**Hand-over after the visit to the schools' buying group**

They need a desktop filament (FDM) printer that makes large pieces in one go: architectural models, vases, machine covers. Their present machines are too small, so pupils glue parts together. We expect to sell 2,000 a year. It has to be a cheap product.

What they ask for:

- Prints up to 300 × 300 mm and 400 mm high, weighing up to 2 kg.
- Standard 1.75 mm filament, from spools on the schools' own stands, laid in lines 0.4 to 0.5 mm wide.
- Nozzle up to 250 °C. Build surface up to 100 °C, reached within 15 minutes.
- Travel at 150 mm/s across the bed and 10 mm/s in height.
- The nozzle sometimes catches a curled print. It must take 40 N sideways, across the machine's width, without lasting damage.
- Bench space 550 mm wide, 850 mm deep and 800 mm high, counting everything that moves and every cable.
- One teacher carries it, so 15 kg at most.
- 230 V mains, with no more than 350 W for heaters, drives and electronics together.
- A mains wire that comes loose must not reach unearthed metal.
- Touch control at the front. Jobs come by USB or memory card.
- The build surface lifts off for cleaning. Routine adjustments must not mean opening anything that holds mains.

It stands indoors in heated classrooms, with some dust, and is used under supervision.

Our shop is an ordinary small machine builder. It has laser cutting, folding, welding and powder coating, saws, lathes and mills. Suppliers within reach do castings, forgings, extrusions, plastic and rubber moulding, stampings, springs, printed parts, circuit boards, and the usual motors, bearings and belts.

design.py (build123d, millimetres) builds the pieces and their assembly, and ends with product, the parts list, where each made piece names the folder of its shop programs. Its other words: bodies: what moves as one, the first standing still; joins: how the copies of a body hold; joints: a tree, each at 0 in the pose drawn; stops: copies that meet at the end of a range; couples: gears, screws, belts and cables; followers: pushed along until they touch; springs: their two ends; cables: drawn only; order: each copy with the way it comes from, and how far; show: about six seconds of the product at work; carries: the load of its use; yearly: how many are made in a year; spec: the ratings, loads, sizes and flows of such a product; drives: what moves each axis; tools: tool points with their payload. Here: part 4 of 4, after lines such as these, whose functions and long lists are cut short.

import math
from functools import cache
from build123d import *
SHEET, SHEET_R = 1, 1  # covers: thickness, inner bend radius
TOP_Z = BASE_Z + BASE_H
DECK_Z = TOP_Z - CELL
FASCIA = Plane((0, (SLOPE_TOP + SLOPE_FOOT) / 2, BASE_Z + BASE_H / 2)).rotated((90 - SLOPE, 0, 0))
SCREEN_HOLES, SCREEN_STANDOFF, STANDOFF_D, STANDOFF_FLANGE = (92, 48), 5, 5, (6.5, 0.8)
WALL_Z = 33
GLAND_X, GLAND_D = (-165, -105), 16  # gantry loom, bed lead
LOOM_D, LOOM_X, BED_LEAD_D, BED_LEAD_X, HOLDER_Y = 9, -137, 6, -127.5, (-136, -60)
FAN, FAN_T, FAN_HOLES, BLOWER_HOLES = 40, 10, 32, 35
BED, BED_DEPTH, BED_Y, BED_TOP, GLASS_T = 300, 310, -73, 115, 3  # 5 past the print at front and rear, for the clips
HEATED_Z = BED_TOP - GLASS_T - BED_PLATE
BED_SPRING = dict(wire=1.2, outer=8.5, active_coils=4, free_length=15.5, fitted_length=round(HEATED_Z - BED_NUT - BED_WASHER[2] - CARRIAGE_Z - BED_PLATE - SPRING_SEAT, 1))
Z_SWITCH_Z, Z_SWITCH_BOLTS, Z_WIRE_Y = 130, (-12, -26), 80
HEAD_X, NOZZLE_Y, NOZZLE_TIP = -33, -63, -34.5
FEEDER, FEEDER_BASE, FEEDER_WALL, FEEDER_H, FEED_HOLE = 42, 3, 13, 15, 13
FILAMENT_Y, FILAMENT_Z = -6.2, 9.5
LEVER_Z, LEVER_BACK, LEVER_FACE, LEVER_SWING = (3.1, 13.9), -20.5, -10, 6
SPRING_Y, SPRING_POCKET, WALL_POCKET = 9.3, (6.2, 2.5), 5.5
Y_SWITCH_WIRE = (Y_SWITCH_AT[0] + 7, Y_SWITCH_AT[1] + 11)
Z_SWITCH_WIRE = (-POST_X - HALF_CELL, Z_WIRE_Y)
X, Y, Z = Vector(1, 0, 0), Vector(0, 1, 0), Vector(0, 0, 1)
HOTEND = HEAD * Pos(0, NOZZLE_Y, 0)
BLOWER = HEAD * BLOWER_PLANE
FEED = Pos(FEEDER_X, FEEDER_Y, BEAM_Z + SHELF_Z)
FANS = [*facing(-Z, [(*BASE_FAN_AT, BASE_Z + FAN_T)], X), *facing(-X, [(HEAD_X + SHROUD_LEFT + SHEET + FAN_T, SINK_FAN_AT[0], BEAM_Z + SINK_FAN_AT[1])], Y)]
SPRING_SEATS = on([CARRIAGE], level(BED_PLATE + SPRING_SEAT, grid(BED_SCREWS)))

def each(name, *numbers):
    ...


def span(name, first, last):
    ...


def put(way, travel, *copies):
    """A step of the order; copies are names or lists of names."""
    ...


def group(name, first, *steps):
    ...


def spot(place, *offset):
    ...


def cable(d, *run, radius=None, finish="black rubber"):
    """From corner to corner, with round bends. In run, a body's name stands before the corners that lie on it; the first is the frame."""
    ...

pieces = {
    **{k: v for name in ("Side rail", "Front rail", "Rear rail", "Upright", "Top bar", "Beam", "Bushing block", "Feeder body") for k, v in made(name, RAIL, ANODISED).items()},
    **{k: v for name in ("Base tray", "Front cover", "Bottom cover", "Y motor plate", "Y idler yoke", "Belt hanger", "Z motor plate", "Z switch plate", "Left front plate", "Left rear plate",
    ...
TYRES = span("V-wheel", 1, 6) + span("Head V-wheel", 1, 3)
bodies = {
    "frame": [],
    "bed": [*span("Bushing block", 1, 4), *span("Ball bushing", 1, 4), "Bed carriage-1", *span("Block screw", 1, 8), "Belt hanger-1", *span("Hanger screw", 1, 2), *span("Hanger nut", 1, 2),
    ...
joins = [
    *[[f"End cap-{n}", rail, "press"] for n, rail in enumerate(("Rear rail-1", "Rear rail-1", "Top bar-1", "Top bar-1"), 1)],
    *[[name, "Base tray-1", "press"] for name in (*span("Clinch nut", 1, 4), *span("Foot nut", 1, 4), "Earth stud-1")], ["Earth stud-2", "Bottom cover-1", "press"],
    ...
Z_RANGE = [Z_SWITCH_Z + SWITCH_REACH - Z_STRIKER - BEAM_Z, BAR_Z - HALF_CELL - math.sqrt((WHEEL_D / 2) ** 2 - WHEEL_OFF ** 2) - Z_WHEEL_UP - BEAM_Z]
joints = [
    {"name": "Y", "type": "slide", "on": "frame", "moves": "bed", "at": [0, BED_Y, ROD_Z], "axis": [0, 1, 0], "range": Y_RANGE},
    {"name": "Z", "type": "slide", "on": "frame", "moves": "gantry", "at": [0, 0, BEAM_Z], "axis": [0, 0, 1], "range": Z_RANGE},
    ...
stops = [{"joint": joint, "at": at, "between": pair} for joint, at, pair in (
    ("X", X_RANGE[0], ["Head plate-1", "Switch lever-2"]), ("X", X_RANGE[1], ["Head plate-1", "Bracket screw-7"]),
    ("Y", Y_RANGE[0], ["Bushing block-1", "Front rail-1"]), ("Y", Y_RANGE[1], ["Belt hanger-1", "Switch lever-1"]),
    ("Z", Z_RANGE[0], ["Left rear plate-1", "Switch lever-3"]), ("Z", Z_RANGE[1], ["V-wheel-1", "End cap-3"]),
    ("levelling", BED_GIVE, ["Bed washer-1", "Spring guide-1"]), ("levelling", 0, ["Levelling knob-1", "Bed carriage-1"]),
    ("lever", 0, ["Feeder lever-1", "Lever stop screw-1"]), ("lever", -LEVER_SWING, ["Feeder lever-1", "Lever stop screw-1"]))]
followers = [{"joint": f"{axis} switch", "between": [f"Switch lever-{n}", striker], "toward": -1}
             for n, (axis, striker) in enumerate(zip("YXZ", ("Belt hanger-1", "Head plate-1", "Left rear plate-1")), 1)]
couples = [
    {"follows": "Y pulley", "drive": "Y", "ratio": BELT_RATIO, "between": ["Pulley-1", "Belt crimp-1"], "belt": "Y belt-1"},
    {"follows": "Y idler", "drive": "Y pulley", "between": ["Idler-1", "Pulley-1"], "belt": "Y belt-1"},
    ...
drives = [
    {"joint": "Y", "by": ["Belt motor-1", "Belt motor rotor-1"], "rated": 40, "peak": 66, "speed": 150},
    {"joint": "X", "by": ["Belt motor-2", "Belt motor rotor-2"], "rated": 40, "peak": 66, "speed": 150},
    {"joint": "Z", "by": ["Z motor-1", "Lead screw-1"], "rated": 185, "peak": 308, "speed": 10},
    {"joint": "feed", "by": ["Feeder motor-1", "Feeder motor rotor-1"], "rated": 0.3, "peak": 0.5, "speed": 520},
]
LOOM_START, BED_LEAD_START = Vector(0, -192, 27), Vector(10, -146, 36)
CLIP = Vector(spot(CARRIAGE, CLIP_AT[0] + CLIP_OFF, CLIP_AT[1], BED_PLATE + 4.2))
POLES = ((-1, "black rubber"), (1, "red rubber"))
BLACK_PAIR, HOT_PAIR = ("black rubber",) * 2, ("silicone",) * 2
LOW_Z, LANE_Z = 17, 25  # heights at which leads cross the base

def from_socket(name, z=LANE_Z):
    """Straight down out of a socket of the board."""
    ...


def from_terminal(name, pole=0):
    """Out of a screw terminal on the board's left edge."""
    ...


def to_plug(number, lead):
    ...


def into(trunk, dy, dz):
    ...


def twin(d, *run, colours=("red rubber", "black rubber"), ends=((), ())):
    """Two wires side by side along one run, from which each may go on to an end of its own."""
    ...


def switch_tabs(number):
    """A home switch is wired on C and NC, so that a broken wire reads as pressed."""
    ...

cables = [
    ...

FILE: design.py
    # Bed lead: heater and thermistor in one sleeve, with a loop behind the base
    cable(BED_LEAD_D, BED_LEAD_START, (BED_LEAD_X, BED_LEAD_START.Y, WALL_Z), (BED_LEAD_X, 108, WALL_Z), (GLAND_X[1], 140, WALL_Z), (GLAND_X[1], 320, WALL_Z), (-140, 320, 62),
          "bed", CLIP + (0, 150, -4), CLIP + (0, 50, 0), CLIP + (0, -24, 0), "hot plate", (CLIP.X, BED_Y + 42, HEATED_Z - 4.5), (CLIP.X, BED_Y + 32, HEATED_Z - 4.5), radius=22),
    *[cable(2.8, *from_terminal("bed", -pole), BED_LEAD_START + (0, 1.4 * pole, 0), finish=colour) for pole, colour in POLES],
    cable(1.6, *from_socket("bed sensor", 21), (60, -175, 21), *into(BED_LEAD_START, 0, -2)),
    # Leads of their own
    cable(3, *from_socket("Y motor", LOW_Z), (54, -50, LOW_Z), *to_plug(1, 30)),
    cable(3, *from_socket("ZL motor", 13), (90, -70, 13), (-125, -70, 21), *to_plug(3, 10)),
    cable(3, *from_socket("ZR motor", 21), (122, -40, 21), *to_plug(4, 13)),
    *twin(1.2, *from_socket("Y switch", 23), (100, -180, 23), (100, -80, 21), (62, -30, 20), (62, Y_SWITCH_WIRE[1], 20), (*Y_SWITCH_WIRE, LANE_Z), (*Y_SWITCH_WIRE, DECK_Z + 3.2),
          colours=BLACK_PAIR, ends=switch_tabs(1)),
    # The Z switch's wires pass up through the side rail and lie in its top slot
    *twin(1.2, *from_socket("Z switch", 19), (-190, -205, 19), (-190, 66, 22), (*Z_SWITCH_WIRE, LANE_Z), (*Z_SWITCH_WIRE, TOP_Z - 2.5), (Z_SWITCH_WIRE[0], 20, TOP_Z - 2.5),
          (Z_SWITCH_WIRE[0], 20, Z_SWITCH_Z - 12), colours=BLACK_PAIR, ends=switch_tabs(3)),
    # The base fan's lead has a loop, so that it is plugged in with the bottom cover swung open
    *twin(1.2, *from_socket("base fan", LOW_Z), (140, -240, LOW_Z), (172, -240, LOW_Z), (172, -176, LOW_Z), *[spot(FANS[0], 12, FAN / 2 + lead, 3) for lead in (16, 0)]),
    cable(3, *from_socket("screen"), (156, -250, LANE_Z), *[spot(FASCIA.location, 30, -8, -z) for z in (30, SHEET + SCREEN_STANDOFF + 8.6)]),
]

bearing = lambda n: [f"Wheel bearing outer-{n}", f"Wheel bearing inner-{n}"]
INTO_COVER, OFF_BLOWER = -FASCIA.z_dir, Plane(BLOWER).z_dir
order = [
    # Sub-assemblies
    *[group(f"wheel {n}", tyre, put(-Y, 20, bearing(2 * n - 1)), put(Y, 20, f"Wheel shim-{n}"), put(Y, 20, bearing(2 * n))) for n, tyre in enumerate(TYRES, 1)],
    *[group(f"block {n}", f"Bushing block-{n}", put(-Y, 40, f"Ball bushing-{n}")) for n in range(1, 5)],
    *[group(f"knob {n}", f"Levelling knob-{n}", put(-Z, 20, f"Knob insert-{n}")) for n in range(1, 5)],
    group("hot plate", "Heated plate-1", put(Z, 50, span("Bed screw", 1, 4)), put(-Z, 50, span("Bed nut", 1, 4)), put(-Z, 50, "Heater mat-1"), put(-Z, 50, "Bed insulation-1")),
    group("carriage", "Bed carriage-1", put(-Z, 30, [f"@block {n}" for n in range(1, 5)]), put(Z, 30, span("Block screw", 1, 8)),
          put(-Z, 30, "Belt hanger-1"), put(Z, 30, span("Hanger screw", 1, 2)), put(-Z, 40, span("Hanger nut", 1, 2)),
          put(Z, 30, "Lead clip-1"), put(Z, 30, "Clip screw-1")),
    group("yoke", "Y idler yoke-1", put(Z, 30, "Idler spacer-1"), put(Z, 30, "Idler-1", "Idler hub-1"), put(Z, 40, "Y idler screw-1"), put(-Z, 20, "Lock nut-11")),
    group("rear rail", "Rear rail-1", put(-X, 400, "T-nut-10"), put(-X, 400, "T-nut-12"), put(-X, 400, "T-nut-11"), put(-X, 400, "T-nut-9")),
    group("tray", "Base tray-1", put(Z, 8, span("Clinch nut", 1, 4), span("Foot nut", 1, 4)), put(-Z, 50, span("Board standoff", 1, 4), "Mains standoff-1"), put(Z, 30, "Earth stud-1"),
          put(-Z, 60, "Power supply-1"), put(Z, 30, span("Supply screw", 1, 4))),
    group("fascia", "Front cover-1", put(Z, 6, span("Clinch nut", 5, 6)), put(X, 20, span("Clinch nut", 7, 8)), put(-X, 20, span("Clinch nut", 9, 10)),
          put(Y, 40, span("Screen standoff", 1, 4)), put(Y, 40, span("Screen pad", 1, 2)), put(Y, 60, "Touchscreen-1"), put(INTO_COVER, 10, span("Screen screw", 1, 4))),
    group("board", "Main board-1", put(-Z, 20, span("Stepper driver", 1, 5))),
    group("bottom", "Bottom cover-1", put(Z, 30, "Fan-1", "Fan impeller-1"), put(-Z, 20, span("Fan screw", 1, 4), "Earth stud-2"), put(Z, 20, span("Fan nut", 1, 4), "Earth washer-2"),
          put(Z, 20, "Earth lug-4"), put(Z, 20, "Earth nut-2")),
    *[group(f"Z drive {n}", [f"Z motor-{n}", f"Lead screw-{n}"], put(Z, 610, f"Z motor plate-{n}"), put(Z, 20, span("Z motor screw", 4 * n - 3, 4 * n))) for n in (1, 2)],
    group("hotend", "Heater block-1", put(Z, 40, "Heat break-1"), put(-Z, 30, "Nozzle-1"), put(Z, 50, "Heater cartridge-1", "Thermistor-1"), put(-Y, 20, span("Block set screw", 1, 2)),
          put(-Z, 40, "Sock-1"), put(Z, 50, "Heat sink-1"), put(X, 20, "Break set screw-1"), put(Z, 20, "Tube fitting-1")),
    group("shroud", "Shroud-1", put(Z, 20, "Head socket-1"), put(Y, 60, "Fan-2", "Fan impeller-2"), put(Y, 60, span("Fan nut", 5, 6)), put(Y, 60, span("Fan nut", 7, 8)), put(-X, 20, span("Fan screw", 5, 8)),
          put(OFF_BLOWER, 30, "Blower-1", "Blower impeller-1"), put(OFF_BLOWER, 40, "Air scoop-1"),
          put(Y, 60, span("Blower nut", 1, 2)), put(Y, 60, span("Blower nut", 3, 4)), put(OFF_BLOWER, 30, span("Blower screw", 1, 4))),
    group("head", "Head plate-1", put(Y, 10, "Head bush-1"), put(-Y, 50, span("Head wheel bolt", 1, 2)), put(Y, 50, span("Wheel spacer", 7, 8), "Eccentric-3"), put(Y, 50, "@wheel 7", "@wheel 8", "@wheel 9"),
          put(Y, 50, span("Lock nut", 7, 8), "Head wheel bolt-3"), put(-Y, 30, "Wheel washer-3"), put(-Y, 30, "Lock nut-9"),
          put(-Y, 40, "@hotend"), put(-Y, 60, span("Sink screw", 1, 2)), put(Z, 80, "@shroud"), put(Z, 20, span("Shroud screw", 1, 2))),
    group("lever", "Feeder lever-1", put(Z, 20, "Pinch shim-1"), put(Z, 20, "Pinch bearing outer-1", "Pinch bearing inner-1"), put(Z, 20, "Pinch screw-1")),
    group("feeder", "Feeder body-1", put(X, 30, "Tube collet-1"), put(-X, 50, "Feeder spring-1"), put(-X, 50, "@lever"), put(Z, 30, "Lever bush-1")),
    # Gantry
    group("gantry", "Beam-1", put(X, 300, "@head"), put(X, 50, "T-nut-17"), put(X, 50, "T-nut-18"),
          put(Y, 30, "Left front plate-1", "Right front plate-1"), put(-Y, 30, span("Beam screw", 1, 4)),
          put(-Y, 100, span("Z wheel bolt", 1, 6)), put(Y, 60, span("Wheel spacer", 1, 6)), put(Y, 60, [f"@wheel {n}" for n in range(1, 7)]),
          put(Y, 60, span("Wheel spacer", 9, 12), span("Eccentric", 1, 2)), put(Y, 60, "Left rear plate-1", "Right rear plate-1"), put(Y, 80, span("Wheel washer", 1, 2)), put(Y, 80, span("Lock nut", 1, 6)),
          put(Y, 100, "Belt motor-2", "Belt motor rotor-2"), put(-Y, 40, span("X motor screw", 1, 4)), put(X, 12, "Motor plug-2"),
          put(-Y, 40, "Pulley-2"), put(-Z, 50, "Pulley set screw-2"), put(-Y, 30, "Plate bush-1"), put(Y, 80, "Plate bush-2"),
          put(-Y, 40, "Home switch-2", "Switch lever-2"), put(-Y, 40, span("Switch screw", 1, 2)),
          put(-Y, 30, "X idler bracket-1"), put(-Y, 30, span("Bracket screw", 7, 8), "X idler screw-1"), put(Y, 40, "Idler spacer-2"), put(Y, 40, "Idler-2", "Idler hub-2"), put(Y, 40, "Lock nut-10"),
          # With the idler slack, each end of the belt is drawn out of the beam's lower slot and pushed into its tab from the rear
          {"put": ["X belt-1"], "in_place": "threaded"}, {"put": span("X belt end", 1, 2), "in_place": "threaded"}, put(-Z, 20, span("Belt crimp", 3, 4)),
          put(Z, 40, span("Lead nut", 1, 2), "Cable gland-3"), put(Z, 40, span("Nut screw", 1, 4)), put(-Z, 40, "Gland nut-3"), put(-Z, 80, "Feeder motor-1", "Feeder motor rotor-1"), put(Z, 40, "@feeder"),
          put(Z, 40, span("Feeder screw", 1, 3), "Lever stop screw-1"), put(Z, 40, "Feed wheel-1"), put(Y, 30, "Feed set screw-1"), put(Y, 30, "Motor plug-5")),
    # Base frame with the bed's rods; the sprung T-nuts are set to their places by a gauge
    {"put": ["Front rail-1"]}, put(-X, 170, "T-nut-7", "T-nut-21"), put(X, 170, "T-nut-8", "T-nut-22"), put(-X, 60, "Side rail-1"), put(X, 60, "Side rail-2"),
    put(-X, 60, "Front rail screw-1"), put(X, 60, "Front rail screw-2"), *[put(Y, 450, each("T-nut", *pair)) for pair in ((1, 4), (2, 5), (13, 15), (14, 16), (3, 6))],
    put(Y, 460, span("Y rod", 1, 2)), put(-Y, 40, span("Rod screw", 1, 2)), put(Y, 400, "@carriage"),
    put(Y, 40, "@rear rail"), put(Y, 50, span("Frame screw", 1, 4), span("Rod screw", 3, 4)), put(-X, 20, "End cap-1"), put(X, 20, "End cap-2"),
    # The blocks' screws and the front rail's are drawn tight once the carriage runs free
    put(-Z, 80, "@tray"), put(-Z, 60, span("Tray washer", 1, 10)), put(-Z, 60, span("Tray screw", 1, 10)),
    # Y drive
    put(-Z, 60, "Y motor plate-1"), put(-Z, 60, span("Bracket screw", 1, 2)), put(-Z, 80, "Belt motor-1", "Belt motor rotor-1"), put(Z, 50, span("Y motor screw", 1, 4)),
    put(X, 20, "Motor plug-1"), put(Z, 50, "Pulley-1"), put(-Y, 30, "Pulley set screw-1"), put(Z, 40, "Deck bush-1"),
    put(Z, 50, "Home switch-1", "Switch lever-1"), put(Z, 50, span("Switch washer", 1, 2)), put(Z, 50, span("Y switch screw", 1, 2)),
    put(Z, 50, "@yoke"), put(Z, 30, span("Tension nut", 1, 2)), put(Y, 40, span("Tension screw", 1, 2)),
    {"put": span("Belt crimp", 1, 2), "path": [[-30, 0, 0], [0, -110, 0], [0, 0, 60]]}, {"put": ["Y belt-1"], "in_place": "threaded"},
    # Electrics
    {"put": ["@board"], "path": [[0, 0, -1], [-4, 0, 0], [0, 0, -2], [-16, 0, 0], [0, 0, -50]]}, put(-Z, 50, span("Board screw", 1, 4)),
    put(Y, 50, "Mains inlet-1", span("Cable gland", 1, 2)), put(-Y, 20, span("Gland nut", 1, 2)), put(-Z, 20, "Rail bush-1"),
    put(-Z, 60, "Loom clip-1", "Bed lead clip-1"),
    *[put(-Z, 60, name) for name in ("Earth washer-1", "Earth lug-1", "Inlet earth nut-1", "Earth lug-2", "Earth lug-3", "Earth nut-1", "Mains clip-1", "Mains clip screw-1")],
    # Bed
    put(Z, 30, span("Spring guide", 1, 4)), put(Z, 30, span("Bed spring", 1, 4)), put(Z, 30, span("Bed washer", 1, 4)), put(Z, 60, "@hot plate"),
    *[{"put": [f"@knob {n}", f"@knob {n + 2}"], "path": [[0, 0, -7], [0, outward, 0], [0, 0, 60]]} for n, outward in ((1, -60), (2, 60))],
    # Portal
    put(Z, 60, span("Upright", 1, 2)), put(-Z, 80, span("Upright screw", 1, 4)), put(Z, 570, "T-nut-20"), put(Z, 570, "T-nut-19"),
    put(Y, 40, "Z switch plate-1"), put(Y, 40, span("Bracket screw", 9, 10)), put(Y, 40, "Home switch-3", "Switch lever-3"), put(Y, 40, span("Switch screw", 3, 4)),
    put(-Z, 660, "@Z drive 1", "@Z drive 2"), put(-Z, 60, span("Bracket screw", 3, 6)), put(X, 12, "Motor plug-3"), put(-X, 12, "Motor plug-4"),
    put(Z, 310, "@gantry"),
    put(Z, 40, "Top bar-1"), put(Z, 40, span("Frame screw", 5, 8)), put(-X, 20, "End cap-3"), put(X, 20, "End cap-4"), put(Z, 20, "Head plug-1"),
    # The gantry is run down; the beam's screws, then those of the Z motor plates, are drawn tight there
    # Glass and covers
    put(Z, 30, "Glass-1"), put(-Y, 20, span("Glass clip", 1, 2)), put(Y, 20, span("Glass clip", 3, 4)),
    put(-Y, 60, "@fascia"), put(-X, 20, span("Cover screw", 7, 8)), put(X, 20, span("Cover screw", 9, 10)),
    put(-Z, 40, "@bottom"), put(-Z, 20, span("Cover screw", 1, 6), span("Foot", 1, 4)), put(-Z, 30, span("Foot screw", 1, 4)),
]

TO_BED = Z_RANGE[0] + 1
product = {
    "name": "Desktop 3D printer",
    "yearly": 2000,
    "pieces": pieces, "bodies": bodies, "joins": joins, "joints": joints, "stops": stops, "followers": followers, "couples": couples, "drives": drives,
    "springs": [{"copy": "Feeder spring-1", "from": ["gantry", spot(FEED, FEEDER / 2 - FEEDER_WALL + WALL_POCKET, SPRING_Y, FILAMENT_Z)],
                 "to": ["lever", spot(FEED, LEVER_FACE - SPRING_POCKET[1], SPRING_Y, FILAMENT_Z)]},
                *[{"copy": f"Bed spring-{n}", "from": ["bed", spot(seat)], "to": ["hot plate", spot(seat, 0, 0, BED_SPRING["fitted_length"])]}
                  for n, seat in enumerate(SPRING_SEATS, 1)]],
    "tools": [{"on": "Nozzle-1", "at": spot(HOTEND, 0, 0, NOZZLE_TIP), "payload_kg": 0}, {"on": "Glass-1", "at": [0, BED_Y, BED_TOP], "payload_kg": 2}],
    "carries": [{"on": ["Glass-1"], "newtons": 20}],
    "cables": cables,
    "order": order,
    "show": [{"move": {"X": -90, "Y": 130, "Z": TO_BED, "sink fan": 1800}, "seconds": 1.8},
             {"move": {"X": 156, "feed": 360, "blower": 720}, "seconds": 0.9, "steady": True},
             {"move": {"Y": -110, "feed": 720, "blower": 1440}, "seconds": 0.9, "steady": True},
             {"move": {"X": -90, "feed": 1080, "blower": 2160}, "seconds": 0.9, "steady": True},
             {"move": {"Y": 130, "feed": 1440, "blower": 2880}, "seconds": 0.9, "steady": True},
             {"move": {"X": 0, "Y": 0, "Z": 0}, "seconds": 1.6}],
    "spec": {"grams": 13000, "size": [482, None, 675], "volts": 230, "watts": 350, "hot": {"Heater cartridge-1": 250, "Heater mat-1": 100},
             "loads": [{"on": "Nozzle-1", "newtons": 40, "way": [1, 0, 0], "at": spot(HOTEND, 0, 0, NOZZLE_TIP)}],  # the nozzle runs into the print
             "mates": [["Left front plate-1", "NEMA 17"], ["Z motor plate-1", "NEMA 17"], ["Y motor plate-1", "NEMA 17"]]},
}
